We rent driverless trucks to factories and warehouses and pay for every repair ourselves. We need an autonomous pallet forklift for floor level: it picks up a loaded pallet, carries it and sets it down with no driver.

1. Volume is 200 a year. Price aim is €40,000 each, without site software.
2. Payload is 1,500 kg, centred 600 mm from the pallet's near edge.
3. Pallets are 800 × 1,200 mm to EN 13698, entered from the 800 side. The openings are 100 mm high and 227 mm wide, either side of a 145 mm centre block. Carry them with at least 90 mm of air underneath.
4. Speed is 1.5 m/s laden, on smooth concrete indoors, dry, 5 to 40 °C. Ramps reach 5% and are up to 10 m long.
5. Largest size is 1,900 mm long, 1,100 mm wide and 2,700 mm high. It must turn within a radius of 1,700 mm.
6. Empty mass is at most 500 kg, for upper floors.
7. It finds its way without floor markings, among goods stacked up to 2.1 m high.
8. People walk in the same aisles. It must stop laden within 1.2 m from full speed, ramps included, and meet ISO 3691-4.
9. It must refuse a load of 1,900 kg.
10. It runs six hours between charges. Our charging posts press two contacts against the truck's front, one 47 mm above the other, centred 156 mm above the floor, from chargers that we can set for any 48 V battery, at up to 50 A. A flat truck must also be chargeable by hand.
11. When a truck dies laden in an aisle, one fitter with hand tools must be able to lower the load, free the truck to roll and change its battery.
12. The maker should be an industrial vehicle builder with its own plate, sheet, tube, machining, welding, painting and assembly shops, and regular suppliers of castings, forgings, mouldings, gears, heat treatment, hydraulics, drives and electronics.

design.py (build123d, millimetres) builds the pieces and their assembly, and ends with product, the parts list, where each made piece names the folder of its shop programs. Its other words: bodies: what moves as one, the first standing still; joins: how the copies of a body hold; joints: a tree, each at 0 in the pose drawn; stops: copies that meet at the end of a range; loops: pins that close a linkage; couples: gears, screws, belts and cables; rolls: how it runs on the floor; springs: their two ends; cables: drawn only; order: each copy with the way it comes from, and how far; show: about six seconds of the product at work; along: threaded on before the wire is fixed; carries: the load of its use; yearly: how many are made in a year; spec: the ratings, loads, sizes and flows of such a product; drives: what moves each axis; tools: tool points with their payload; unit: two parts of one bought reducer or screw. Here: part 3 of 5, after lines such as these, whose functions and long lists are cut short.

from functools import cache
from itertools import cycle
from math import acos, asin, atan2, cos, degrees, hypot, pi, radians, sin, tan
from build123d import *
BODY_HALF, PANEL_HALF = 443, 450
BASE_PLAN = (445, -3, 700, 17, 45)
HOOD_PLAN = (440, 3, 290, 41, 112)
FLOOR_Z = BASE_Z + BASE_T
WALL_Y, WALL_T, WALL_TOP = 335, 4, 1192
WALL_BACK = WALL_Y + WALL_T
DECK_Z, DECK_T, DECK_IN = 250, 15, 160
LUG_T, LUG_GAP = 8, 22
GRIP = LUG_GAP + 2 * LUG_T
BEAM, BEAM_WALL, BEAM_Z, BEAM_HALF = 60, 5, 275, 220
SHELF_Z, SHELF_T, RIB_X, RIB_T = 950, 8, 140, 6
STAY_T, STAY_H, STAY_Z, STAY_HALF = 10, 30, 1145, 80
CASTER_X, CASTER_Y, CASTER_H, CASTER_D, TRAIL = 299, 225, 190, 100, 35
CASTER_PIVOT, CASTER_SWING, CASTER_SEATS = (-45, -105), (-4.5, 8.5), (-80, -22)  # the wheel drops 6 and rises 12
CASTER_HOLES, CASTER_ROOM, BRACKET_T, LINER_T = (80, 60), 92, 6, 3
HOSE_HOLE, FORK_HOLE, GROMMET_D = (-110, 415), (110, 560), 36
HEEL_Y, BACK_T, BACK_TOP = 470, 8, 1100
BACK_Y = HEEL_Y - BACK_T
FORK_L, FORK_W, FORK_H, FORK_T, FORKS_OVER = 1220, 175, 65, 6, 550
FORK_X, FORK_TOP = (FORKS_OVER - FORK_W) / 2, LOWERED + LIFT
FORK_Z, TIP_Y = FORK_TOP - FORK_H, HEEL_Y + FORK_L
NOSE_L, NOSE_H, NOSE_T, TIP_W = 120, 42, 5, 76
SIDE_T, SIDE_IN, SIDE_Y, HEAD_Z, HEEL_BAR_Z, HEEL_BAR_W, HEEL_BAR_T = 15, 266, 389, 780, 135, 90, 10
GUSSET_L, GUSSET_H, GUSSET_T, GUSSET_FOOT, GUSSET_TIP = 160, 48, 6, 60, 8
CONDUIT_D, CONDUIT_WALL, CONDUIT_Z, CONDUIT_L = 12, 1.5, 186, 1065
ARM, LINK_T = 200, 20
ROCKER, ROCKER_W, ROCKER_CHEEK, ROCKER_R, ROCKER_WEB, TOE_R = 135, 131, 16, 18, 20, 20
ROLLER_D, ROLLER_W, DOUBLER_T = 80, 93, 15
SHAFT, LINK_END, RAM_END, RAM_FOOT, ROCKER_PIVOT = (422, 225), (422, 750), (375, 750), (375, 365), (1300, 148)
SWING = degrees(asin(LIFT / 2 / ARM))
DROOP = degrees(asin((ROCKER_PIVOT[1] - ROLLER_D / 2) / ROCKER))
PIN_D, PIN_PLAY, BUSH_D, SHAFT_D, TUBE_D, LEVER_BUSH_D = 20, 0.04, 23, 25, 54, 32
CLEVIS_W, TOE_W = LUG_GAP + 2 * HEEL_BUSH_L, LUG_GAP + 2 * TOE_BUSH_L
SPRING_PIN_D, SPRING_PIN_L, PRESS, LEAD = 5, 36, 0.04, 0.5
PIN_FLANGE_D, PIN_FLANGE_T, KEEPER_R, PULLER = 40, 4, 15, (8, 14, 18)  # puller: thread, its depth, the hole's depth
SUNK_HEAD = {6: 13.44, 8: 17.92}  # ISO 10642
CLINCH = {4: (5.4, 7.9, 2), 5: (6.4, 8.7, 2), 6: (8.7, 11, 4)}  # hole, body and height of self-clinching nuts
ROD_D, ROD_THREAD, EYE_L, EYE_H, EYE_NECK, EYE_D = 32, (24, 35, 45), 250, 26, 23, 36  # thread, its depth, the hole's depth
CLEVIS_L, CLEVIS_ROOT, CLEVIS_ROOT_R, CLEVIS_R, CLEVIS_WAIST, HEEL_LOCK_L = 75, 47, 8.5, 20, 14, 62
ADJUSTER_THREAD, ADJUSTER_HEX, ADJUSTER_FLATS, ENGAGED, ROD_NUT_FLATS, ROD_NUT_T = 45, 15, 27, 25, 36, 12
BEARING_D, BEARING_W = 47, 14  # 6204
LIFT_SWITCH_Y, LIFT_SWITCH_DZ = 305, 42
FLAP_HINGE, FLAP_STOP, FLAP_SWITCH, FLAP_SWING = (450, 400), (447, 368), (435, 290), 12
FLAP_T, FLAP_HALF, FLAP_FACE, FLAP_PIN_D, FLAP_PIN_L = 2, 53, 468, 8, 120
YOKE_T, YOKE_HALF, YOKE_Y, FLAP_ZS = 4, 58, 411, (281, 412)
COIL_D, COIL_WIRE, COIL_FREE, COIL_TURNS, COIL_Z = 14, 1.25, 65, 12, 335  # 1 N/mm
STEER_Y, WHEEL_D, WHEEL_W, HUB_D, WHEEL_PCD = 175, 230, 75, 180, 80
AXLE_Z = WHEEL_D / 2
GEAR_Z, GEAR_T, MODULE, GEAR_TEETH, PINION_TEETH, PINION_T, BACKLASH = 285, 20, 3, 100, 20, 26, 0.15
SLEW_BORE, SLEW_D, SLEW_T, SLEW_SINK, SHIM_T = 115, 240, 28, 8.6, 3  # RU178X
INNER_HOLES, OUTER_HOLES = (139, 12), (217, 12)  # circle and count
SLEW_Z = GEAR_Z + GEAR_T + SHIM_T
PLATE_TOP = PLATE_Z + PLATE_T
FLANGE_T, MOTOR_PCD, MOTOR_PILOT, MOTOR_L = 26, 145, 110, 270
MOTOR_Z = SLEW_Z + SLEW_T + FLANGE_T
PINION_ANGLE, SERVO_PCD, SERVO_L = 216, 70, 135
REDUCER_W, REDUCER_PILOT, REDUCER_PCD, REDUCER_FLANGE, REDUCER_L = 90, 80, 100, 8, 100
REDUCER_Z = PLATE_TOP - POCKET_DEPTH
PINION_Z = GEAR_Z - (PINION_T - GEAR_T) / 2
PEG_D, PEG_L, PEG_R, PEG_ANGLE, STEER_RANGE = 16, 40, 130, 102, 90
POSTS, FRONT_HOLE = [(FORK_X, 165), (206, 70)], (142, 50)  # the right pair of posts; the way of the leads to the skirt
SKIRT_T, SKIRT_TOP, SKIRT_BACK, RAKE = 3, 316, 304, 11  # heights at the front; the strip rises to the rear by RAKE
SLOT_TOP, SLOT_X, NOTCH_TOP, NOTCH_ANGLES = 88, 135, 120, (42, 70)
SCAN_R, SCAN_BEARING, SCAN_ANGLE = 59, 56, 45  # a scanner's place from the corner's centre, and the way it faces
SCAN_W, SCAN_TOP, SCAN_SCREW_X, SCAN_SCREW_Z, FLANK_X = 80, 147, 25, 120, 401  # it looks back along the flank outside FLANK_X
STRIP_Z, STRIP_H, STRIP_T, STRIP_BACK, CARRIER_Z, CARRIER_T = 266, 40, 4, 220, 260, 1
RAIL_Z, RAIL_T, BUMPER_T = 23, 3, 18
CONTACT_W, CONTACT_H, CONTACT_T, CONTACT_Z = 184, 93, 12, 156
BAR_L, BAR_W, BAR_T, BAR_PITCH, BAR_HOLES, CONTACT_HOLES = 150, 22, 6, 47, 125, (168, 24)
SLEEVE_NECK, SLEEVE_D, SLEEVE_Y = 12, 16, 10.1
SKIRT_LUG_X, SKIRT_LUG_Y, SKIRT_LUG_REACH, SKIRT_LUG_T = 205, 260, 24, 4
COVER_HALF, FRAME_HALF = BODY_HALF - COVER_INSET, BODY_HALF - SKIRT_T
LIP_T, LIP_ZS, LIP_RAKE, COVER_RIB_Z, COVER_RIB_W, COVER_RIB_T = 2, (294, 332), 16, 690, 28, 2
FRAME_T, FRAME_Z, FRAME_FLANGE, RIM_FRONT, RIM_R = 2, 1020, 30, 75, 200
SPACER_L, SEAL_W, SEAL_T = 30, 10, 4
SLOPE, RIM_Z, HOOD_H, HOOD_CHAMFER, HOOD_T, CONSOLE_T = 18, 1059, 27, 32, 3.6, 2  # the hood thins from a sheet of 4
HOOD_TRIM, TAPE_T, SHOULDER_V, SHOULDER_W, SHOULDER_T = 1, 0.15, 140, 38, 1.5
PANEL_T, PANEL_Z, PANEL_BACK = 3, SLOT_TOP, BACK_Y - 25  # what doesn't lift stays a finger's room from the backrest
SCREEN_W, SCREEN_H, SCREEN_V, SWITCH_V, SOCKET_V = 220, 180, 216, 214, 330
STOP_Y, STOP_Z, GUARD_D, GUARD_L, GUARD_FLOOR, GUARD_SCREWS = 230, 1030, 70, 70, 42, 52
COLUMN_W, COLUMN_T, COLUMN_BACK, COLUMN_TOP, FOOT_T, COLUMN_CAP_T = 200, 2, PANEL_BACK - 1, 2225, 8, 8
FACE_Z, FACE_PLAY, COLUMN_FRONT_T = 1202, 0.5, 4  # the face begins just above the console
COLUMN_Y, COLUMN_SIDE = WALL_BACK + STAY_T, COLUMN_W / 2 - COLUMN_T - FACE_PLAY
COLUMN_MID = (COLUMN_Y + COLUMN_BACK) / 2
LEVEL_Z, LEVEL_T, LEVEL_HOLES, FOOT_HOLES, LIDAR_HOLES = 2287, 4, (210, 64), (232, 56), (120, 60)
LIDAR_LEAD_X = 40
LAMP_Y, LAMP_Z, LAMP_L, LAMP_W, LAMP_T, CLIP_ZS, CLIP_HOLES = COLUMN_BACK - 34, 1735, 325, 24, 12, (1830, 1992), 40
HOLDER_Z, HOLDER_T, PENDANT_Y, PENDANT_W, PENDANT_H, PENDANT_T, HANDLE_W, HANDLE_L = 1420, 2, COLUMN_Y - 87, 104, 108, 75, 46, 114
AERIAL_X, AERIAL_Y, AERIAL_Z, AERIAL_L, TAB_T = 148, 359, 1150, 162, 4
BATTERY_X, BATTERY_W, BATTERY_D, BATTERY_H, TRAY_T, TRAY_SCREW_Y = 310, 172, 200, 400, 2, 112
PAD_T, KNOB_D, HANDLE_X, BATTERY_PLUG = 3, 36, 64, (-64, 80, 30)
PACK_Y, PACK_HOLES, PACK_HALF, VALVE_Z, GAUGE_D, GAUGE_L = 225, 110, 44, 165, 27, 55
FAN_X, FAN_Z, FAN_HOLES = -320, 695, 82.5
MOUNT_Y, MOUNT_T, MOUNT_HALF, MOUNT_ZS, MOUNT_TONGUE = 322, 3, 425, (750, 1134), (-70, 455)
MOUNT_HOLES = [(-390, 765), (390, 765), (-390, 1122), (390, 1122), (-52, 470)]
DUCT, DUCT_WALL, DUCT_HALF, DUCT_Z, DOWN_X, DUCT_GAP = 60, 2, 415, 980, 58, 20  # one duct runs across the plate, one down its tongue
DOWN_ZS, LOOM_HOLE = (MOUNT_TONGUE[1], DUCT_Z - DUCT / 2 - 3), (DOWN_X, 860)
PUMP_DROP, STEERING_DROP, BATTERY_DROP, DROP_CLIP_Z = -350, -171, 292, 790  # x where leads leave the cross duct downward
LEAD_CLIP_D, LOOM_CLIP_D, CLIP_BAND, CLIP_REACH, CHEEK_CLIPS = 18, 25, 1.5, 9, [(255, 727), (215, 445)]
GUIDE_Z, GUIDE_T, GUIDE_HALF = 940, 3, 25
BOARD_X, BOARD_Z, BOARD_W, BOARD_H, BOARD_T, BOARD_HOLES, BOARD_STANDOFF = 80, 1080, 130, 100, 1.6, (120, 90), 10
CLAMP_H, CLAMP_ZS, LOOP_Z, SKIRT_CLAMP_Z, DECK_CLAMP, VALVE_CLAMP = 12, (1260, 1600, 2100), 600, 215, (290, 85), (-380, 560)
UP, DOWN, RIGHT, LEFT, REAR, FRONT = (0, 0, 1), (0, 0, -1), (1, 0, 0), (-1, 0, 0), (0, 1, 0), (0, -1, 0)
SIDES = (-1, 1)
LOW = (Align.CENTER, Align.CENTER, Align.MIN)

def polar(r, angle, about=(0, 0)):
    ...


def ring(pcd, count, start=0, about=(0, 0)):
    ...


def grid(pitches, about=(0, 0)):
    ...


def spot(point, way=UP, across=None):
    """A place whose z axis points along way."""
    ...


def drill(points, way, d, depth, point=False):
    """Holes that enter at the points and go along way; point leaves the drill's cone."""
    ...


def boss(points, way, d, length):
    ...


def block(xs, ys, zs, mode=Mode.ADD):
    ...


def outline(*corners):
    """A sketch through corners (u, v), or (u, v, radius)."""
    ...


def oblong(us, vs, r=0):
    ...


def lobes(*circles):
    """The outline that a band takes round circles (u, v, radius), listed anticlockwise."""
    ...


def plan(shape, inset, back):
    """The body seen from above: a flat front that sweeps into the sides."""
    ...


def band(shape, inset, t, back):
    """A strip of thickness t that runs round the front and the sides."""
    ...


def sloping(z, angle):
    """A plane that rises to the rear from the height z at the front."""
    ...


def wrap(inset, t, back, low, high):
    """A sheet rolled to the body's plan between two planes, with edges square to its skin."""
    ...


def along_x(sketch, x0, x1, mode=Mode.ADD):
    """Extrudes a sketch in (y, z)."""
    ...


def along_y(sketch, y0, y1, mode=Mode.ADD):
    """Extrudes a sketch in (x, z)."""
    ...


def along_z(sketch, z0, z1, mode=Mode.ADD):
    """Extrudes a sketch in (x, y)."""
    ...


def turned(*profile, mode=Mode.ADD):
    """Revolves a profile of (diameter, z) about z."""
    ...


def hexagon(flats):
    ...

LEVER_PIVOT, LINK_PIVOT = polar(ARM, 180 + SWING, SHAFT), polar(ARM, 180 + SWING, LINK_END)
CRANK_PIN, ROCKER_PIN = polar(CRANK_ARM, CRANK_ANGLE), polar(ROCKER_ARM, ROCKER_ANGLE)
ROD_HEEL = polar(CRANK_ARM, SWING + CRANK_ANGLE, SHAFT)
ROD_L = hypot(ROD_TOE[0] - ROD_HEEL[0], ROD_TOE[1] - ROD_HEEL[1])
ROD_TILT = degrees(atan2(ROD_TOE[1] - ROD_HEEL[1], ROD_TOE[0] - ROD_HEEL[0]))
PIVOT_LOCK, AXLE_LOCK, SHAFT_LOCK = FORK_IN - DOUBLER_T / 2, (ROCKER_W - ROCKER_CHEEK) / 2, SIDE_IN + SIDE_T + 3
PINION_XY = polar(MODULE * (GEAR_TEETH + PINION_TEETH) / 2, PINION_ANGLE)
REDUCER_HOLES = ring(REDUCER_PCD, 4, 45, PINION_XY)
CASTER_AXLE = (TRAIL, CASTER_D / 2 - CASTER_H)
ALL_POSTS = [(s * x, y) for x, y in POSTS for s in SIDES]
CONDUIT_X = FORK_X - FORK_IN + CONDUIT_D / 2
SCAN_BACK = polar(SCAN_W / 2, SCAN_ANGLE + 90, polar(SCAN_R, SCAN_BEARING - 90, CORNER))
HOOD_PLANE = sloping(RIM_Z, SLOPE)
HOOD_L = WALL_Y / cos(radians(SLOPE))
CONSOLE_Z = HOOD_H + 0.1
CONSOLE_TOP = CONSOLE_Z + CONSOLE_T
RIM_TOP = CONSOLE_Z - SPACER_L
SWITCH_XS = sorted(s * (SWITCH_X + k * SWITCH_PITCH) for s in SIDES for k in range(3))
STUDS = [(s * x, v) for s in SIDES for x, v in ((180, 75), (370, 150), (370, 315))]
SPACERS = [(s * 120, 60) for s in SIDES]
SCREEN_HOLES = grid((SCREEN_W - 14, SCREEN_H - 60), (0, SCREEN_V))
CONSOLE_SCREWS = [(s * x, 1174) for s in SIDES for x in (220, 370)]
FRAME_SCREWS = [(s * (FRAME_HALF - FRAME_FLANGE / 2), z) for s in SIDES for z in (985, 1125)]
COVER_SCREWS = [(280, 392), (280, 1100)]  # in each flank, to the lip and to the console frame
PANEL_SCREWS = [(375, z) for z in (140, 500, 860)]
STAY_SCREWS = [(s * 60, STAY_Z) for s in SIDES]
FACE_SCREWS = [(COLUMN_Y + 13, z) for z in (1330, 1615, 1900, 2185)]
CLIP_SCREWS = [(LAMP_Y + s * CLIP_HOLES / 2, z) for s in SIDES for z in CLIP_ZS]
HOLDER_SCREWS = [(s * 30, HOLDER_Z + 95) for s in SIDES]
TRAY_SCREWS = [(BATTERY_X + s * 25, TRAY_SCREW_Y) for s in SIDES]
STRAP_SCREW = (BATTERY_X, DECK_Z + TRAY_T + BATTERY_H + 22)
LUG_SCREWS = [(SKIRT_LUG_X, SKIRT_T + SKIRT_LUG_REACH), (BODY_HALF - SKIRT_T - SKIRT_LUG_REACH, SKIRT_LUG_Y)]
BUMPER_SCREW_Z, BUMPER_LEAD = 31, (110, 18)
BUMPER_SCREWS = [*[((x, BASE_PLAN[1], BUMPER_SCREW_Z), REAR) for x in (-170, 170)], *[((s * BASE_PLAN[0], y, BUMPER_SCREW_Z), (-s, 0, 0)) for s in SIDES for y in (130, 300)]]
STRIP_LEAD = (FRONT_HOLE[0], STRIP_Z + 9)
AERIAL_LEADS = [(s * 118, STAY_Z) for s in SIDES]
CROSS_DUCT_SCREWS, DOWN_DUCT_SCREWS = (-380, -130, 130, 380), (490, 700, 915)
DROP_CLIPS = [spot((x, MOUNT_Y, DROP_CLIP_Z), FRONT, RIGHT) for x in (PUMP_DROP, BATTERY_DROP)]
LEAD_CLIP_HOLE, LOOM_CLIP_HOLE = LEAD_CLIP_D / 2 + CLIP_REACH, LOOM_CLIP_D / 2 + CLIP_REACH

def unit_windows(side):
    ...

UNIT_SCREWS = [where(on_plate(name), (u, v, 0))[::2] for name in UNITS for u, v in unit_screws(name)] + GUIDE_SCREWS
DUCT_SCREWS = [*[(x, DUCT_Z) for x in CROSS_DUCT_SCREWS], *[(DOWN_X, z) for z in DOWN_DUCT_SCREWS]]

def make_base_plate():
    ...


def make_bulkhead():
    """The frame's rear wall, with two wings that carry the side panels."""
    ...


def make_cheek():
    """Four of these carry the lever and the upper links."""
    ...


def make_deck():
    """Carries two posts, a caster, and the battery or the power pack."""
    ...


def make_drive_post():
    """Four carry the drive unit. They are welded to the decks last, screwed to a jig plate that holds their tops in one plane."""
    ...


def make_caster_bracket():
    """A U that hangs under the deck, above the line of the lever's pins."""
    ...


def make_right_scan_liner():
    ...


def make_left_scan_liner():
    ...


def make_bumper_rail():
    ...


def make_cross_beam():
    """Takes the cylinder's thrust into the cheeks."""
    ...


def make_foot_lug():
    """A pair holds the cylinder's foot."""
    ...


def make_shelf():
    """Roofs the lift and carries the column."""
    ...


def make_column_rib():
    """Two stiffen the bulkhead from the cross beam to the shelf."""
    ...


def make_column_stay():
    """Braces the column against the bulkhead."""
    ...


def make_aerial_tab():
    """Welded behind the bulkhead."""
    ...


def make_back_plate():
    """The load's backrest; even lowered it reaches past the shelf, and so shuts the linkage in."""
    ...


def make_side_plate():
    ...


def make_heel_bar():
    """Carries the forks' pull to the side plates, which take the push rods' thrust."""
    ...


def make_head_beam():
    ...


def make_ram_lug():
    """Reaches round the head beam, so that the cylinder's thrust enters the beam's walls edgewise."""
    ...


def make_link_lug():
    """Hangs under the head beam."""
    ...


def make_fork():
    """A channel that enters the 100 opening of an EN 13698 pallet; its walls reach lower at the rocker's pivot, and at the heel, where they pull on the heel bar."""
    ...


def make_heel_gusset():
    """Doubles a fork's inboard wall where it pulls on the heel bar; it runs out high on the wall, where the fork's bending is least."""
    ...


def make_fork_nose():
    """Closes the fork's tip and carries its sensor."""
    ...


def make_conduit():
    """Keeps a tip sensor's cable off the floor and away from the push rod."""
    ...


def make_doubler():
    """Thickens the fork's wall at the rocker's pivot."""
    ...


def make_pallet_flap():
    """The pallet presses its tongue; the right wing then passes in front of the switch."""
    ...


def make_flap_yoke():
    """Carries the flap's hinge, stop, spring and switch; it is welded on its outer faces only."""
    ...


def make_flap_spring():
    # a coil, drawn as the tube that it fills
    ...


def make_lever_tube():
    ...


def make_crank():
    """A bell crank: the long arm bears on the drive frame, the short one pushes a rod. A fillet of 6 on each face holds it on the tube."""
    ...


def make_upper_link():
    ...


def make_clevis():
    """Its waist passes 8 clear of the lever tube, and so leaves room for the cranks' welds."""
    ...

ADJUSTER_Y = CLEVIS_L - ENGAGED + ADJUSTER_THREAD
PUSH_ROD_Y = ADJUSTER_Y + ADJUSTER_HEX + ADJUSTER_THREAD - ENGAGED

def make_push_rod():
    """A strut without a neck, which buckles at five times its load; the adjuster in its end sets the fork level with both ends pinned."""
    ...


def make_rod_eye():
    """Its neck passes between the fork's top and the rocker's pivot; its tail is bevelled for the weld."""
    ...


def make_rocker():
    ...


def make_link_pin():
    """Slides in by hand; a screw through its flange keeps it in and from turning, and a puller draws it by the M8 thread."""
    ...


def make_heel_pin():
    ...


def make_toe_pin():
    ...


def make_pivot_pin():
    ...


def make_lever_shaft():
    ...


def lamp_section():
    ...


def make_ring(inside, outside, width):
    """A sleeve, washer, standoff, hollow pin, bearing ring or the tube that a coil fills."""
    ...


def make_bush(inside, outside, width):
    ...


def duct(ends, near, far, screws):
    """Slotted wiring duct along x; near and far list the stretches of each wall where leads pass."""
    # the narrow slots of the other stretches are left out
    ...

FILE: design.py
@cache
def make_cross_duct():
    """Its lower wall faces the power units, its upper wall the controls."""
    under = [(DOWN_X - DUCT / 2, DOWN_X + DUCT / 2), *[(x - 14, x + 14) for x in (PUMP_DROP, STEERING_DROP, BATTERY_DROP)]]
    over = [(-232, -200), (-92, -60), (-4, BOARD_X + BOARD_W / 2), (230, 262), (318, 353)]
    with BuildPart() as part:
        add(duct((-DUCT_HALF, DUCT_HALF), unit_windows("under") + under, unit_windows("over") + over, CROSS_DUCT_SCREWS))
    return part.part


@cache
def make_down_duct():
    """Leads to the charging units, the switches and the skirt; the column's leads leave through its floor."""
    right = [(z - 14, z + 14) for z in (FORK_HOLE[1], LINK_PIVOT[1] - LIFT_SWITCH_DZ, LINK_PIVOT[1] + LIFT_SWITCH_DZ)]
    with BuildPart() as part:
        add(duct(DOWN_ZS, right, unit_windows("beside"), DOWN_DUCT_SCREWS))
        drill([(LOOM_HOLE[1], 0, 0)], UP, GROMMET_D - 3, DUCT_WALL)
    return part.part


@cache
def make_duct_lid(start, end):
    """Snaps over the beads of a duct's walls."""
    half = DUCT / 2
    leg = [(half, DUCT), (half + 0.5, DUCT - 2), (half, DUCT - 2), (half, DUCT - 3), (half + 1, DUCT - 5), (half + 2, DUCT - 5), (half + 2, DUCT + 1.5)]
    with BuildPart() as part:
        along_x(outline(*leg, *[(-y, z) for y, z in leg[::-1]]), start, end)
    return part.part


@cache
def make_cable_clip(d):
    """A lined P-clip round a bundle that runs along y."""
    middle = d / 2 + CLIP_BAND
    with BuildPart() as part:
        boss([(0, -6, middle)], REAR, 2 * middle, 12)
        block((-2, d / 2 + CLIP_REACH + 6), (-6, 6), (0, 2))
        drill([(0, -6, middle)], REAR, d, 12)
        drill([(d / 2 + CLIP_REACH, 0, 0)], UP, 5.5, 2)
    return part.part


@cache
def make_fan():
    """92 mm frame."""
    with BuildPart() as part:
        along_z(oblong((-46, 46), (-46, 46), 5), 0, 25)
        turned((36, 0), (88, 0), (88, 25), (36, 25), mode=Mode.SUBTRACT)
        with Locations((0, 0, 21)), PolarLocations(31, 4, 45):
            Box(30, 4, 4, align=LOW)
        with Locations((0, 0, 10)), PolarLocations(29, 7):
            Box(26, 20, 1.5, rotation=(35, 0, 0))
        drill([(u, v, 0) for u, v in grid((FAN_HOLES, FAN_HOLES))], UP, 4.5, 25)
    return part.part


@cache
def make_battery_pad():
    """A pad of 4, as the strap squeezes it."""
    with BuildPart() as part:
        Box(70, 120, PAD_T, align=LOW)
    return part.part


@cache
def make_hood_seal():
    """The hood's edge presses into it, and so touches no steel."""
    with BuildPart() as part:
        along_z(band(HOOD_PLAN, FRAME_T, SEAL_W, HOOD_L - 8), RIM_TOP, RIM_TOP + SEAL_T)
    return part.part


@cache
def make_grommet(hole, depth=4):
    """Lines a cable hole; its flange stands on z = 0."""
    with BuildPart() as part:
        turned((hole - 3, -depth), (hole, -depth), (hole, 0), (hole + 5, 0), (hole + 5, 1.5), (hole - 3, 1.5, 1))
    return part.part


@cache
def make_cable_clamp():
    """Its adhesive foot lies on z = 0."""
    with BuildPart() as part:
        along_y(outline((-18, 0), (18, 0), (18, CLAMP_H, 3), (-18, CLAMP_H, 3)), -8, 8)
        along_y(oblong((-12, 12), (2, CLAMP_H - 2), 2), -8, 8, Mode.SUBTRACT)
    return part.part


LUG_TONGUE, LUG_REACH = 1.5, 30


@cache
def make_cable_lug():
    """Crimped to a charging cable; its barrel is insulated."""
    with BuildPart() as part:
        along_z(lobes((0, 0, 6.5), (14, 0, 3)), 0, LUG_TONGUE)
        boss([(13, 0, 4.1)], RIGHT, 8, LUG_REACH - 13)
        drill([(0, 0, 0)], UP, 6.4, LUG_TONGUE)
    return part.part


@cache
def make_terminal_cap():
    """Grips a contact sleeve and covers its nut; the lug leaves by the notch."""
    with BuildPart() as part:
        turned((SLEEVE_D - 0.2, 2), (SLEEVE_D + 4, 2), (SLEEVE_D + 4, 25, 3), (0, 25), (0, 23), (SLEEVE_D - 0.2, 23))
        block((0, SLEEVE_D), (-5, 5), (2, SLEEVE_Y + LUG_TONGUE + 0.5), Mode.SUBTRACT)
    return part.part


@cache
def make_tube_plug(size, wall):
    """Closes a square tube."""
    half = size / 2
    with BuildPart() as part:
        along_z(oblong((-half, half), (-half, half), 2 * wall), 0, 3)
        along_z(oblong((wall - half, half - wall), (wall - half, half - wall), wall), -12, 0)
        along_z(oblong((wall + 2 - half, half - wall - 2), (wall + 2 - half, half - wall - 2)), -12, 0, Mode.SUBTRACT)
    return part.part


SENSOR_L = 50


@cache
def make_barrel_sensor():
    """An M12 x 1 barrel with its face at z = 0 and its plug on top."""
    with BuildPart() as part:
        turned((0, 0), (12, 0), (12, SENSOR_L - 12), (10, SENSOR_L - 12), (10, SENSOR_L), (0, SENSOR_L))
    return part.part


@cache
def make_safety_scanner():
    """Hangs head down; its back is at y = 0."""
    half = SCAN_W / 2
    with BuildPart() as part:
        along_z(outline((-half, -SCAN_W, half - 4), (half, -SCAN_W, half - 4), (half, 0, 5), (-half, 0, 5)), SLOT_TOP + 2, SCAN_TOP)
        along_y(oblong((-13, 13), (SLOT_TOP + 10, SLOT_TOP + 26), 2), -SCAN_W, 2.5 - SCAN_W, Mode.SUBTRACT)  # its display
        boss([(0, -half, SCAN_TOP)], UP, 12, 10)
        drill([(s * SCAN_SCREW_X, 0, SCAN_SCREW_Z) for s in SIDES], FRONT, 4, 8)
    return part.part


@cache
def make_scanner_window():
    with BuildPart() as part:
        turned((0, FLOOR_Z + 4), (54, FLOOR_Z + 4, 4), (60, SLOT_TOP + 2), (0, SLOT_TOP + 2))
    return part.part


@cache
def make_navigation_scanner():
    with BuildPart() as part:
        along_z(oblong((-85, 85), (-46, 46), 14), 0, 42)
        chamfer(part.edges().group_by(Axis.Z)[-1], 5)
        boss([(s * LIDAR_LEAD_X, 0, 0) for s in SIDES], DOWN, 14, 8)  # supply and Ethernet
        drill([(x, y, 0) for x, y in grid(LIDAR_HOLES)], UP, 5, 11)
    return part.part


@cache
def make_navigation_window():
    """The scanner's turning mirror stands under this hood."""
    with BuildPart() as part:
        turned((0, 42), (82, 42), (90, 48), (90, 92, 8), (0, 92))
    return part.part


@cache
def make_light_strip():
    with BuildPart() as part:
        add(wrap(-CARRIER_T - STRIP_T, STRIP_T, STRIP_BACK, sloping(STRIP_Z, RAKE), sloping(STRIP_Z + STRIP_H, RAKE)))
    return part.part


@cache
def make_column_lamp():
    with BuildPart() as part:
        along_y(lamp_section(), 0, LAMP_L)
        boss([(0, 20, 0)], DOWN, 9.6, 6)  # lead outlet
    return part.part


@cache
def make_bumper():
    """A rubber switch edge on a tapped carrier."""
    outer = -RAIL_T - BUMPER_T
    with BuildPart() as part:
        along_z(plan(BASE_PLAN, outer, WALL_Y + 10), RAIL_Z + 2, FLOOR_Z - 2)
        fillet(part.edges().filter_by(Plane.XY), 8)
        along_z(plan(BASE_PLAN, -RAIL_T, WALL_Y + 20), RAIL_Z, FLOOR_Z, Mode.SUBTRACT)
        for point, inward in BUMPER_SCREWS:
            drill([Vector(point) - Vector(inward) * RAIL_T], -Vector(inward), 5, 11)
    return part.part


@cache
def make_screen_bezel():
    with BuildPart() as part:
        along_z(oblong((-SCREEN_W / 2, SCREEN_W / 2), (-SCREEN_H / 2, SCREEN_H / 2), 6), 0, 9)
        chamfer(part.edges().group_by(Axis.Z)[-1], 2)
        along_z(oblong((15 - SCREEN_W / 2, SCREEN_W / 2 - 15), (11 - SCREEN_H / 2, SCREEN_H / 2 - 11), 4), -32, 0)
        along_z(screen_glass(), 6, 9, Mode.SUBTRACT)
        drill([(x, v - SCREEN_V, 0) for x, v in SCREEN_HOLES], UP, 4, 7)
    return part.part


def screen_glass():
    return oblong((18 - SCREEN_W / 2, SCREEN_W / 2 - 18), (22 - SCREEN_H / 2, SCREEN_H / 2 - 18))


@cache
def make_screen_glass():
    with BuildPart() as part:
        along_z(screen_glass(), 6, 8.5)
    return part.part


SWITCH_L = 45


@cache
def make_panel_switch(head):
    """A 22 mm panel device; the panel's face is z = 0."""
    heads = {
        "button": [(30, 0), (30, 7, 2), (23, 7), (23, 10, 1.5), (0, 10)],
        "buzzer": [(38, 0), (38, 8), (34, 16, 4), (10, 16), (10, 14), (0, 14)],
        "knob": [(30, 0), (30, 8, 2), (0, 8)],
        "key": [(30, 0), (30, 6), (22, 6), (22, 14, 1), (0, 14)],
        "mushroom": [(30, 0), (30, 12), (22, 12), (22, 24), (40, 24), (40, 40, 7), (0, 43)],
        "socket": [(28, 0), (28, 4), (22, 4), (22, 22), (0, 22)],
    }
    with BuildPart() as part:
        turned((0, -SWITCH_L), (20, -SWITCH_L), (20, -14), (22, -14), (22, 0), *heads[head])
        if head == "knob":
            along_z(oblong((-4, 4), (-14, 14), 3), 8, 22)
        if head == "key":
            along_x(outline((-5, 14), (5, 14), (5, 20), (13, 24, 3), (13, 40, 6), (-13, 40, 6), (-13, 24, 3), (-5, 20)), -1.5, 1.5)
            spare = outline((-11, 0, 6), (11, 0, 6), (11, -20, 4), (4, -25), (4, -50, 2), (-4, -50, 2), (-4, -25), (-11, -20, 4))
            extrude(Pos(0, -8, 32) * Rot(38, 0, 0) * spare, 1, both=True)  # the spare key hangs from it; its ring is left out
    return part.part


@cache
def make_pendant():
    with BuildPart() as part:
        along_y(oblong((-PENDANT_W / 2, PENDANT_W / 2), (0, PENDANT_H), 8), 0, PENDANT_T)
        fillet(part.edges().group_by(Axis.Y)[0], 4)
    return part.part


@cache
def make_pendant_grip():
    with BuildPart() as part:
        along_x(outline((14, 0), (60, 0), (60, -40, 20), (48, -HANDLE_L, 6), (8, -HANDLE_L, 6)), -HANDLE_W / 2, HANDLE_W / 2)
    return part.part


@cache
def make_pendant_key():
    with BuildPart() as part:
        turned((0, 0), (24, 0), (24, 6, 2), (0, 6))
    return part.part


@cache
def make_aerial():
    with BuildPart() as part:
        turned((0, -10), (12, -10), (12, 0), (18, 0), (18, 12), (13, 16), (13, 50), (9, AERIAL_L, 3), (0, AERIAL_L))
    return part.part


# ---------------------------------------------------------------- bought: fasteners

HEADS = {  # diameter, height, key
    "ISO4762": {3: (5.5, 3, 2.5), 4: (7, 4, 3), 5: (8.5, 5, 4), 6: (10, 6, 5), 8: (13, 8, 6), 10: (16, 10, 8), 12: (18, 12, 10)},
    "ISO7380": {4: (7.6, 2.2, 2.5), 5: (9.5, 2.75, 3), 6: (10.5, 3.3, 4)},
    "ISO10642": {6: (SUNK_HEAD[6], 3.72, 4), 8: (SUNK_HEAD[8], 4.96, 5)},
    "TAPPING": {3.5: (6.6, 2.9, 2)},
}


@cache
def make_screw(standard, d, length):
    head, high, key = HEADS[standard][d]
    crown = {
        "ISO4762": [(d, 0), (head, 0), (head, 0.9 * high), (0.9 * head, high), (0, high)],
        "ISO7380": [(d, 0), (head, 0), (head, 0.15 * high), (0.8 * head, 0.6 * high), (0.5 * head, high), (0, high)],
        "TAPPING": [(d, 0), (head, 0), (head, 0.5 * high), (0.68 * head, high), (0, high)],
        "ISO10642": [(d, -high), (head, 0), (0, 0)],
    }[standard]
    top = crown[-1][1]
    with BuildPart() as part:
        turned((0, -length), (0.8 * d, -length), (d, 0.1 * d - length), *crown)
        along_z(hexagon(key), top - 0.55 * high, top, Mode.SUBTRACT)
    return part.part


@cache
def make_cover_screw():
    with BuildPart() as part:
        add(make_screw("ISO7380", 5, 10))
        turned((0, 0), (11.8, 0), (11.8, 0.8), (0, 0.8))
    return part.part


@cache
def make_bolt(d, length, flats, high):
    with BuildPart() as part:
        add(make_nut(d, flats, high))
        turned((0, -length), (0.85 * d, -length), (d, 0.075 * d - length), (d, high), (0, high))
    return part.part


@cache
def make_nut(d, flats, high):
    with BuildPart() as part:
        along_z(hexagon(flats), 0, high)
        turned((d, 0), (flats, 0), (1.2 * flats, 0.2 * high), (1.2 * flats, 0.8 * high), (flats, high), (d, high), mode=Mode.INTERSECT)
    return part.part


@cache
def make_rod_adjuster():
    """Left-hand toward the clevis, right-hand toward the rod."""
    with BuildPart() as part:
        add(make_rod(ROD_THREAD[0], -ADJUSTER_THREAD, ADJUSTER_HEX + ADJUSTER_THREAD))
        add(make_nut(ROD_THREAD[0], ADJUSTER_FLATS, ADJUSTER_HEX))
    return part.part


@cache
def make_flange_nut():
    with BuildPart() as part:
        add(make_nut(4, 7, 4.6))
        turned((4, 0), (10, 0), (10, 0.8), (7, 1.6), (4, 1.6))
    return part.part


@cache
def make_clinch_nut(d):
    shank, body, high = CLINCH[d]
    with BuildPart() as part:
        turned((d, -0.9), (shank, -0.9), (shank, 0), (body, 0), (body, high), (d, high))
    return part.part


@cache
def make_rod(d, z0, z1):
    """A stud or a spring pin."""
    # the spring pins are drawn without their slit, and the small ones solid
    with BuildPart() as part:
        boss([(0, 0, z0)], UP, d, z1 - z0)
        chamfer(part.edges().filter_by(GeomType.CIRCLE), 0.1 * d)
    return part.part


# ---------------------------------------------------------------- where the copies stand; of a pair, the left one is first

STEER = Pos(0, STEER_Y, 0)

WHEEL = spot((0, STEER_Y, AXLE_Z), RIGHT, UP)
REDUCER = STEER * Pos(*PINION_XY, REDUCER_Z)
MESH = Rot(0, 0, PINION_ANGLE - 180 + 180 / PINION_TEETH)
PINION = STEER * Pos(*PINION_XY, PINION_Z) * MESH
HOOD = Location(HOOD_PLANE)
CONTACT = spot((0, 0, CONTACT_Z), FRONT, RIGHT)
GUARD = spot((FRAME_HALF, STOP_Y, STOP_Z), RIGHT, REAR)
BOARD = spot((BOARD_X, MOUNT_Y + MOUNT_T - BOARD_STANDOFF, BOARD_Z), FRONT, RIGHT)
PENDANT = Pos(0, PENDANT_Y, HOLDER_Z + HOLDER_T)
LIDAR = Pos(0, COLUMN_MID, LEVEL_Z + LEVEL_T)
BATTERY = Pos(BATTERY_X, WALL_Y - BATTERY_D / 2, DECK_Z + TRAY_T)
PACK = Pos(-BATTERY_X, PACK_Y, DECK_Z)
GAUGE = PACK * spot((-PACK_HALF, 0, VALVE_Z), LEFT, UP)
FORK_XS = [s * FORK_X for s in SIDES]
LUG_XS = [x + dx for x in FORK_XS for dx in (-GRIP / 2, LUG_GAP / 2)]
CRANKS = [Pos(x, *SHAFT) * Rot(SWING, 0, 0) for x in FORK_XS]
LINKS = [Pos(x, *LINK_END) * Rot(SWING, 0, 0) for x in FORK_XS]
RODS = [Pos(x, *ROD_HEEL) * Rot(ROD_TILT, 0, 0) for x in FORK_XS]
ROCKERS = [Pos(x, *ROCKER_PIVOT) * Rot(-DROOP, 0, 0) for x in FORK_XS]
AXLES = [at * spot((0, ROCKER, 0), RIGHT, UP) for at in ROCKERS]
PIVOTS = [spot((s * FORK_X, *ROCKER_PIVOT), (s, 0, 0), UP) for s in SIDES]  # locked outboard, clear of the conduit
CASTERS = [Pos(s * CASTER_X, CASTER_Y, CASTER_H) for s in SIDES]
SCANNERS = [Pos(s * SCAN_BACK[0], SCAN_BACK[1], 0) * Rot(0, 0, s * SCAN_ANGLE) for s in SIDES]
CLIPS = [spot((s * COLUMN_SIDE, LAMP_Y, z), (s, 0, 0), (0, s, 0)) for s in SIDES for z in CLIP_ZS]
BEARINGS = [at * Pos(0, 0, z) for at in AXLES for z in (-ROLLER_W / 2, ROLLER_W / 2 - BEARING_W)]
SWITCHES = [HOOD * Pos(x, v, CONSOLE_TOP) for x, v in [*[(x, SWITCH_V) for x in SWITCH_XS], (0, SOCKET_V)]]
LINK_PINS = [  # they come from outboard
    *[spot((s * (FORK_X + GRIP / 2), *pivot), (s, 0, 0), REAR) for pivot in (LEVER_PIVOT, LINK_PIVOT) for s in SIDES],
    spot((GRIP / 2, *RAM_FOOT), RIGHT, FRONT),
    spot((GRIP / 2, *RAM_END), RIGHT, REAR),
    *[spot((s * (FORK_X + GRIP / 2), *LINK_END), (s, 0, 0), REAR) for s in SIDES],
]
HEEL_PINS = [at * spot((0, *CRANK_PIN), RIGHT, REAR) for at in CRANKS]
TOE_PINS = [at * spot((0, ROD_L, 0), RIGHT, UP) for at in RODS]
SLEEVES = [spot((x, 0, z), REAR, RIGHT) for x, z in grid((BAR_HOLES, BAR_PITCH), (0, CONTACT_Z))]
CABLE_LUGS = [at * Pos(0, 0, SLEEVE_Y) for at in SLEEVES[2:]]
CONTACT_WASHERS = [*[at * Pos(0, 0, SLEEVE_Y) for at in SLEEVES[:2]], *[at * Pos(0, 0, LUG_TONGUE) for at in CABLE_LUGS]]
LEAD_CLIPS = [*DROP_CLIPS, spot((GRIP / 2 - FORK_X, CHEEK_CLIPS[0][0], CHEEK_CLIPS[0][1] - LEAD_CLIP_HOLE), RIGHT, UP)]
LOOM_CLIP = spot((FORK_X - GRIP / 2, CHEEK_CLIPS[1][0], CHEEK_CLIPS[1][1] - LOOM_CLIP_HOLE), LEFT, UP)
ACROSS = Rot(0, 90, 0)
CHAMFER_ANGLE = degrees(atan2(HOOD_H, HOOD_CHAMFER))
SHOULDER_AT = polar(SHOULDER_W / 2 + 2, 180 - CHAMFER_ANGLE, (HOOD_PLAN[0], 0))
SENSORS = [  # place of the sensing face, and how far behind it the lock nut sits
    (spot((0, STEER_Y + PEG_R, GEAR_Z + PEG_L + 2), UP), PLATE_TOP - GEAR_Z - PEG_L - 2),
    *[(spot((FORK_X - LUG_GAP / 2 - 1, LIFT_SWITCH_Y, LINK_PIVOT[1] + s * LIFT_SWITCH_DZ), LEFT), LUG_T - 1) for s in SIDES],
    (spot((FLAP_HALF + 1.5, *FLAP_SWITCH), RIGHT), YOKE_HALF - FLAP_HALF - 1.5),
    *[(spot((x, TIP_Y - 2, FORK_TOP - FORK_T - NOSE_H / 2), FRONT, RIGHT), NOSE_T) for x in FORK_XS],
]

PLACES = {
    "Cheek": [Pos(x, 0, 0) for x in LUG_XS],
    "Deck": [Pos(0, 0, DECK_Z) * Rot(0, 180, 0), Pos(0, 0, DECK_Z - DECK_T)],
    "Caster bracket": CASTERS,
    "Foot lug": [Pos(x, 0, 0) for x in (-GRIP / 2, LUG_GAP / 2)],
    "Column rib": [Pos(x, 0, 0) for x in (-RIB_X - RIB_T, RIB_X)],
    "Aerial tab": [Pos(s * AERIAL_X, AERIAL_Y, AERIAL_Z) for s in SIDES],
    "Side plate": [Pos(x, 0, 0) for x in (-SIDE_IN - SIDE_T, SIDE_IN)],
    "Ram lug": [Pos(x, 0, 0) for x in (-GRIP / 2, LUG_GAP / 2)],
    "Link lug": [Pos(x, 0, 0) for x in LUG_XS],
    "Fork": [Pos(x, 0, 0) for x in FORK_XS],
    "Heel gusset": [Pos(s * (FORK_X - (FORK_W + GUSSET_T) / 2), HEEL_Y, HEEL_BAR_Z) for s in SIDES],
    "Fork nose": [Pos(x, 0, 0) for x in FORK_XS],
    "Conduit": [Pos(s * CONDUIT_X, HEEL_Y + 5, CONDUIT_Z) for s in SIDES],
    "Conduit bush": [spot((s * CONDUIT_X, y, CONDUIT_Z), way) for s in SIDES for y, way in ((HEEL_Y + 3, REAR), (HEEL_Y + 7 + CONDUIT_L, FRONT))],
    "Doubler": [Pos(x + s * PIVOT_LOCK, *ROCKER_PIVOT) for x in FORK_XS for s in SIDES],
    "Crank": CRANKS,
    "Upper link": LINKS,
    "Clevis": RODS,
    "Left-hand nut": [at * spot((0, CLEVIS_L, 0), REAR, RIGHT) for at in RODS],
    "Rod adjuster": [at * spot((0, ADJUSTER_Y, 0), REAR, RIGHT) for at in RODS],
    "Rod nut": [at * spot((0, PUSH_ROD_Y, 0), FRONT, RIGHT) for at in RODS],
    "Push rod": [at * spot((0, PUSH_ROD_Y, 0), FRONT) for at in RODS],
    "Rod eye": [at * Pos(0, ROD_L, 0) for at in RODS],
    "Rocker": ROCKERS,
    "Link pin": LINK_PINS,
    "Keeper screw": [at * Pos(KEEPER_R, 0, PIN_FLANGE_T) for at in LINK_PINS],
    "Heel pin": HEEL_PINS,
    "Toe pin": TOE_PINS,
    "Pivot pin": PIVOTS,
    "Roller axle": AXLES,
    "Spring pin": [*[at * ACROSS for at in TOE_PINS], *[at * Pos(0, 0, PIVOT_LOCK) * ACROSS for at in PIVOTS],
                   *[at * Pos(0, 0, AXLE_LOCK) * ACROSS for at in AXLES], *[Pos(s * SHAFT_LOCK, *SHAFT) for s in SIDES], *[at * ACROSS for at in HEEL_PINS]],
    "Pivot bush": [*[at * spot((-LINK_T / 2, -ARM, 0), RIGHT) for at in CRANKS],
                   *[at * spot((-LINK_T / 2, y, 0), RIGHT) for at in LINKS for y in (-ARM, 0)],
                   *[at * spot((s * ROCKER_W / 2, 0, 0), (-s, 0, 0)) for at in ROCKERS for s in SIDES]],
    "Heel bush": [at * spot((s * CLEVIS_W / 2, 0, 0), (-s, 0, 0)) for at in RODS for s in SIDES],
    "Toe bush": [at * spot((s * TOE_W / 2, *ROCKER_PIN), (-s, 0, 0)) for at in ROCKERS for s in SIDES],
    "Lever bush": [spot((s * (SIDE_IN - 1), *SHAFT), (-s, 0, 0)) for s in SIDES],
    "Load roller": AXLES,
    "Roller bearing inner ring": BEARINGS,
    "Roller bearing outer ring": BEARINGS,
    "Bearing spacer": AXLES,
    "Caster plate": CASTERS,
    "Caster fork": CASTERS,
    "Caster arm": CASTERS,
    "Caster spring": [at * Pos(0, TRAIL, CASTER_SEATS[0]) for at in CASTERS],
    "Caster wheel": [at * spot((0, *CASTER_AXLE), RIGHT) for at in CASTERS],
    "Caster screw": [at * spot((x, y, -5), DOWN) for at in CASTERS for x, y in grid(CASTER_HOLES)],
    "Drive post": [Pos(x, y, DECK_Z) for x, y in ALL_POSTS],
    "Post screw": [Pos(x, y, PLATE_TOP) for x, y in ALL_POSTS],
    "Steering peg": [STEER * Pos(0, PEG_R, GEAR_Z), *[STEER * Pos(*polar(PEG_R, 90 + s * PEG_ANGLE), PLATE_TOP - PEG_L) for s in SIDES]],
    "Wheel bolt": [WHEEL * spot((x, y, -5), DOWN) for x, y in ring(WHEEL_PCD, 5)],
    "Gearbox screw": [STEER * Pos(x, y, MOTOR_Z) for x, y in ring(*INNER_HOLES)],
    "Slewing screw": [STEER * spot((x, y, SLEW_Z + SLEW_SINK), DOWN) for x, y in ring(*OUTER_HOLES)],
    "Motor screw": [STEER * Pos(x, y, MOTOR_Z + 12) for x, y in ring(MOTOR_PCD, 4, 45)],
    "Reducer screw": [STEER * Pos(x, y, REDUCER_Z + REDUCER_FLANGE) for x, y in REDUCER_HOLES],
    "Servo screw": [REDUCER * Pos(x, y, REDUCER_L + 6) for x, y in ring(SERVO_PCD, 4, 45)],
    "Proximity switch": [at for at, _ in SENSORS[:4]],
    "Fork tip sensor": [at for at, _ in SENSORS[4:]],
    "Sensor nut": [at * Pos(0, 0, behind) for at, behind in SENSORS],
    "Flap pin": [spot((0, *place), RIGHT) for place in (FLAP_HINGE, FLAP_STOP)],
    "Spring spigot": [spot((0, YOKE_Y, COIL_Z), REAR), spot((0, FLAP_FACE, COIL_Z), FRONT)],
    "Safety scanner": SCANNERS,
    "Safety scanner window": [at * Pos(0, -SCAN_W / 2, 0) for at in SCANNERS],
    "Scanner screw": [at * spot((s * SCAN_SCREW_X, LINER_T, SCAN_SCREW_Z), REAR) for at in SCANNERS for s in SIDES],
    "Bumper screw": [spot(point, inward) for point, inward in BUMPER_SCREWS],
    "Skirt lug": [*[Pos(s * SKIRT_LUG_X, SKIRT_T, DECK_Z) for s in SIDES], *[Pos(s * (BODY_HALF - SKIRT_T), SKIRT_LUG_Y, DECK_Z) * Rot(0, 0, 90 * s) for s in SIDES]],
    "Skirt screw": [Pos(s * x, y, DECK_Z + SKIRT_LUG_T) for x, y in LUG_SCREWS for s in SIDES],
    "Contact bar": [CONTACT * Pos(0, s * BAR_PITCH / 2, CONTACT_T - BAR_T + 1) for s in SIDES],
    "Contact screw": [CONTACT * Pos(u, v, CONTACT_T + 1) for u, v in grid((BAR_HOLES, BAR_PITCH))],
    "Contact sleeve": SLEEVES,
    "Contact washer": CONTACT_WASHERS,
    "Contact nut": [at * Pos(0, 0, 1.5) for at in CONTACT_WASHERS],
    "Terminal cap": SLEEVES,
    "Cable lug": CABLE_LUGS,
    "Block nut": [spot((x, SKIRT_T, z), REAR) for x, z in grid(CONTACT_HOLES, (0, CONTACT_Z))],
    "Block screw": [CONTACT * Pos(u, v, CONTACT_T - 4.5) for u, v in grid(CONTACT_HOLES)],
    "Frame nut": [spot((x, WALL_Y - FRAME_T, z), FRONT) for x, z in FRAME_SCREWS],
    "Frame screw": [spot((x, WALL_BACK, z), REAR) for x, z in FRAME_SCREWS],
    "Cover nut": [spot((s * (FRAME_HALF - t), y, z), (-s, 0, 0)) for (y, z), t in zip(COVER_SCREWS, (LIP_T, FRAME_T)) for s in SIDES],
    "Cover screw": [spot((s * COVER_HALF, y, z), (s, 0, 0)) for s in SIDES for y, z in COVER_SCREWS],
    "Guard screw": [GUARD * spot((0, s * GUARD_SCREWS / 2, -FRAME_T), DOWN) for s in SIDES],
    "Panel screw": [spot((s * PANEL_HALF, y, z), (s, 0, 0)) for s in SIDES for y, z in PANEL_SCREWS],
    "Wall nut": [*[spot((s * (PANEL_HALF - PANEL_T - WALL_T), y, z), (-s, 0, 0)) for s in SIDES for y, z in PANEL_SCREWS], spot((STRAP_SCREW[0], WALL_BACK, STRAP_SCREW[1]), REAR)],
    "Shoulder": [HOOD * Pos(s * SHOULDER_AT[0], 0, SHOULDER_AT[1]) * Rot(0, s * CHAMFER_ANGLE, 0) * Pos(0, 0, TAPE_T) for s in SIDES],
    "Console stud": [HOOD * spot((x, v, CONSOLE_TOP), DOWN) for x, v in STUDS + SPACERS],
    "Console spacer": [HOOD * Pos(x, v, RIM_TOP) for x, v in SPACERS],
    "Spacer screw": [HOOD * spot((x, v, RIM_TOP - FRAME_T), DOWN) for x, v in SPACERS],
    "Console nut": [HOOD * spot((x, v, HOOD_H - HOOD_T), DOWN) for x, v in STUDS],
    "Console screw": [spot((x, WALL_BACK + CONSOLE_T, z), REAR) for x, z in CONSOLE_SCREWS],
    "Screen screw": [HOOD * spot((x, v, CONSOLE_Z), DOWN) for x, v in SCREEN_HOLES],
    "Ring nut": [*[at * spot((0, 0, -CONSOLE_T), DOWN) for at in SWITCHES], GUARD * spot((0, 0, GUARD_FLOOR - 4), DOWN)],
    "Face screw": [spot((s * COLUMN_W / 2, y, z), (s, 0, 0)) for s in SIDES for y, z in FACE_SCREWS],
    "Column nut": [spot((s * (COLUMN_SIDE - COLUMN_T), y, z), (-s, 0, 0)) for s in SIDES for y, z in FACE_SCREWS + CLIP_SCREWS],
    "Holder nut": [spot((x, COLUMN_Y + COLUMN_T, z), REAR) for x, z in HOLDER_SCREWS],
    "Cable clamp": [*[spot((0, COLUMN_BACK - COLUMN_T, z), FRONT, RIGHT) for z in CLAMP_ZS],
                    spot((FORK_HOLE[0], WALL_BACK, LOOP_Z), REAR, RIGHT), spot((FORK_HOLE[0], BACK_Y, LOOP_Z), FRONT, RIGHT), spot((VALVE_CLAMP[0], WALL_Y, VALVE_CLAMP[1]), FRONT, RIGHT),
                    *[spot((s * DECK_CLAMP[0], DECK_CLAMP[1], DECK_Z - DECK_T), DOWN, REAR) for s in SIDES],
                    *[spot((s * 90, SKIRT_T, SKIRT_CLAMP_Z), REAR, UP) for s in SIDES], spot((BUMPER_LEAD[0], SKIRT_T, 100), REAR, RIGHT)],
    "Lead clip": LEAD_CLIPS,
    "Cable clip screw": [*[at * Pos(LEAD_CLIP_HOLE, 0, 2) for at in LEAD_CLIPS], LOOM_CLIP * Pos(LOOM_CLIP_HOLE, 0, 2)],
    "Foot screw": [Pos(x, y, SHELF_Z + FOOT_T) for x, y in grid(FOOT_HOLES, (0, COLUMN_MID))],
    "Stay nut": [spot((x, COLUMN_Y + COLUMN_FRONT_T, z), REAR) for x, z in STAY_SCREWS],
    "Stay screw": [spot((x, WALL_Y, z), FRONT) for x, z in STAY_SCREWS],
    "Column lamp": [spot((s * COLUMN_SIDE, LAMP_Y, LAMP_Z), (s, 0, 0), (0, s, 0)) for s in SIDES],
    "Lamp clip": CLIPS,
    "Clip screw": [at * Pos(s * CLIP_HOLES / 2, 0, 4) for at in CLIPS for s in SIDES],
    "Levelling screw": [Pos(x, y, LEVEL_Z + LEVEL_T) for x, y in grid(LEVEL_HOLES, (0, COLUMN_MID))],
    "Levelling nut": [Pos(x, y, z) for z in (COLUMN_TOP + COLUMN_CAP_T, LEVEL_Z - 6.8) for x, y in grid(LEVEL_HOLES, (0, COLUMN_MID))],
    "Lidar screw": [LIDAR * spot((x, y, -LEVEL_T), DOWN) for x, y in grid(LIDAR_HOLES)],
    "Holder screw": [spot((x, COLUMN_Y - HOLDER_T, z), FRONT) for x, z in HOLDER_SCREWS],
    "Pendant key": [PENDANT * spot((s * 19, 0, 38), FRONT) for s in SIDES],
    "Aerial": [Pos(s * AERIAL_X, AERIAL_Y, AERIAL_Z) for s in SIDES],
    "Aerial nut": [spot((s * AERIAL_X, AERIAL_Y, AERIAL_Z - TAB_T), DOWN, RIGHT) for s in SIDES],
    "Battery pad": [BATTERY * Pos(0, 0, BATTERY_H), BATTERY * spot((0, -BATTERY_D / 2, BATTERY_H - 100), FRONT, RIGHT)],
    "Grommet": [*[spot((x, WALL_Y, z), FRONT) for x, z in (HOSE_HOLE, FORK_HOLE, LOOM_HOLE)], Pos(*FRONT_HOLE, PLATE_TOP), Pos(0, STEER_Y, GUIDE_Z)],
    "Lead grommet": [Pos(*BUMPER_LEAD, FLOOR_Z), spot((STRIP_LEAD[0], SKIRT_T, STRIP_LEAD[1]), REAR), *[spot((x, WALL_Y, z), FRONT) for x, z in AERIAL_LEADS]],
    "Beam plug": [spot((s * BEAM_HALF, WALL_BACK + BEAM / 2, BEAM_Z + BEAM / 2), (s, 0, 0), UP) for s in SIDES],
    "Tray screw": [Pos(x, y, DECK_Z + 2 * TRAY_T) for x, y in TRAY_SCREWS],
    "Pack screw": [PACK * Pos(x, y, 6) for x, y in grid((PACK_HOLES, PACK_HOLES))],
    "Fan screw": [spot((x, WALL_Y - 25, z), FRONT) for x, z in grid((FAN_HOLES, FAN_HOLES), (FAN_X, FAN_Z))],
    "Plate standoff": [spot((x, WALL_BACK, z), FRONT) for x, z in MOUNT_HOLES],
    "Plate screw": [spot((x, MOUNT_Y, z), FRONT) for x, z in MOUNT_HOLES],
    "Unit screw": [spot((x, MOUNT_Y - 3, z), FRONT) for x, z in UNIT_SCREWS],
    "Duct screw": [spot((x, MOUNT_Y - DUCT_WALL, z), FRONT) for x, z in DUCT_SCREWS],
    "Board standoff": [BOARD * Pos(u, v, -BOARD_STANDOFF) for u, v in grid(BOARD_HOLES)],
    "Board screw": [BOARD * Pos(u, v, BOARD_T) for u, v in grid(BOARD_HOLES)],
}

SCREWS = {
    "Caster screw": ("ISO4762", 8, 16), "Post screw": ("ISO4762", 12, 45), "Keeper screw": ("ISO4762", 5, 10), "Wheel bolt": ("ISO4762", 10, 25), "Gearbox screw": ("ISO10642", 8, 90),
    "Slewing screw": ("ISO4762", 8, 35), "Motor screw": ("ISO4762", 8, 30), "Reducer screw": ("ISO4762", 6, 16), "Servo screw": ("ISO4762", 4, 12),
    "Pinion screw": ("ISO4762", 8, 30), "Cable clip screw": ("ISO4762", 5, 8), "Duct screw": ("ISO7380", 4, 8), "Scanner screw": ("ISO4762", 4, 8), "Bumper screw": ("ISO7380", 5, 10),
    "Skirt screw": ("ISO4762", 6, 16), "Contact screw": ("ISO10642", 6, 35), "Block screw": ("ISO4762", 4, 16), "Frame screw": ("ISO7380", 5, 10), "Spacer screw": ("ISO7380", 4, 10),
    "Guard screw": ("TAPPING", 3.5, 13), "Panel screw": ("ISO7380", 6, 12), "Console screw": ("ISO7380", 4, 8), "Screen screw": ("ISO4762", 4, 8),
    "Face screw": ("ISO7380", 4, 8), "Foot screw": ("ISO4762", 8, 16), "Stay screw": ("ISO4762", 6, 25), "Clip screw": ("ISO7380", 4, 8),
    "Lidar screw": ("ISO7380", 5, 10), "Holder screw": ("ISO7380", 4, 8), "Tray screw": ("ISO4762", 8, 16), "Strap screw": ("ISO7380", 6, 12),
    "Pack screw": ("ISO4762", 8, 16), "Fan screw": ("ISO4762", 4, 30), "Plate screw": ("ISO7380", 6, 12), "Unit screw": ("ISO4762", 4, 8), "Board screw": ("ISO4762", 3, 6),
}

if __name__ == "__main__":
    assembly = Compound(children=[
        Pos(0, 0, 0) * make_base_plate(),  # Base plate-1
        Pos(0, 0, 0) * make_bulkhead(),  # Bulkhead-1
        *[at * make_cheek() for at in PLACES["Cheek"]],  # Cheek
        *[at * make_deck() for at in PLACES["Deck"]],  # Deck
        *[at * make_drive_post() for at in PLACES["Drive post"]],  # Drive post
        *[at * make_caster_bracket() for at in PLACES["Caster bracket"]],  # Caster bracket
        Pos(0, 0, 0) * make_left_scan_liner(),  # Left scan liner-1
        Pos(0, 0, 0) * make_right_scan_liner(),  # Right scan liner-1
        Pos(0, 0, 0) * make_bumper_rail(),  # Bumper rail-1
        Pos(0, WALL_BACK + BEAM / 2, BEAM_Z + BEAM / 2) * make_cross_beam(),  # Cross beam-1
        *[at * make_foot_lug() for at in PLACES["Foot lug"]],  # Foot lug
        Pos(0, 0, SHELF_Z - SHELF_T) * make_shelf(),  # Shelf-1
        *[at * make_column_rib() for at in PLACES["Column rib"]],  # Column rib
        Pos(0, WALL_BACK + STAY_T / 2, STAY_Z) * make_column_stay(),  # Column stay-1
        *[at * make_aerial_tab() for at in PLACES["Aerial tab"]],  # Aerial tab
        Pos(0, BACK_Y, 0) * make_back_plate(),  # Back plate-1
        *[at * make_side_plate() for at in PLACES["Side plate"]],  # Side plate
        Pos(0, 0, HEEL_BAR_Z) * make_heel_bar(),  # Heel bar-1
        Pos(0, BACK_Y - BEAM / 2, HEAD_Z + BEAM / 2) * make_head_beam(),  # Head beam-1
        *[at * make_ram_lug() for at in PLACES["Ram lug"]],  # Ram lug
        *[at * make_link_lug() for at in PLACES["Link lug"]],  # Link lug
        *[at * make_fork() for at in PLACES["Fork"]],  # Fork
        *[at * make_heel_gusset() for at in PLACES["Heel gusset"]],  # Heel gusset
        *[at * make_fork_nose() for at in PLACES["Fork nose"]],  # Fork nose
        *[at * make_conduit() for at in PLACES["Conduit"]],  # Conduit
        *[at * make_ring(6, CONDUIT_D - 2 * CONDUIT_WALL, 12) for at in PLACES["Conduit bush"]],  # Conduit bush
        *[at * make_doubler() for at in PLACES["Doubler"]],  # Doubler
        Pos(0, 0, 0) * make_flap_yoke(),  # Flap yoke-1
        Pos(0, 0, 0) * make_pallet_flap(),  # Pallet flap-1
        *[at * make_rod(FLAP_PIN_D + PRESS, -FLAP_PIN_L / 2, FLAP_PIN_L / 2) for at in PLACES["Flap pin"]],  # Flap pin
        spot((0, YOKE_Y + YOKE_T, COIL_Z), REAR) * make_flap_spring(),  # Flap spring-1
        *[at * make_ring(6, 8.7, 12) for at in PLACES["Spring spigot"]],  # Spring spigot
        spot((0, *SHAFT), RIGHT) * make_lever_tube(),  # Lever tube-1
        spot((0, *SHAFT), RIGHT, UP) * make_lever_shaft(),  # Lever shaft-1
        *[at * make_bush(SHAFT_D, LEVER_BUSH_D + PRESS, 30) for at in PLACES["Lever bush"]],  # Lever bush
        *[at * make_crank() for at in PLACES["Crank"]],  # Crank
        *[at * make_upper_link() for at in PLACES["Upper link"]],  # Upper link
        *[at * make_clevis() for at in PLACES["Clevis"]],  # Clevis
        *[at * make_push_rod() for at in PLACES["Push rod"]],  # Push rod
        *[at * make_rod_adjuster() for at in PLACES["Rod adjuster"]],  # Rod adjuster
        *[at * make_nut(ROD_THREAD[0], ROD_NUT_FLATS, ROD_NUT_T) for at in PLACES["Rod nut"]],  # Rod nut
        *[at * make_nut(ROD_THREAD[0], ROD_NUT_FLATS, ROD_NUT_T) for at in PLACES["Left-hand nut"]],  # Left-hand nut
        *[at * make_rod_eye() for at in PLACES["Rod eye"]],  # Rod eye
        *[at * make_rocker() for at in PLACES["Rocker"]],  # Rocker
        *[at * make_link_pin() for at in PLACES["Link pin"]],  # Link pin
        *[at * make_screw(*SCREWS["Keeper screw"]) for at in PLACES["Keeper screw"]],  # Keeper screw
        *[at * make_heel_pin() for at in PLACES["Heel pin"]],  # Heel pin
        *[at * make_toe_pin() for at in PLACES["Toe pin"]],  # Toe pin
        *[at * make_pivot_pin() for at in PLACES["Pivot pin"]],  # Pivot pin
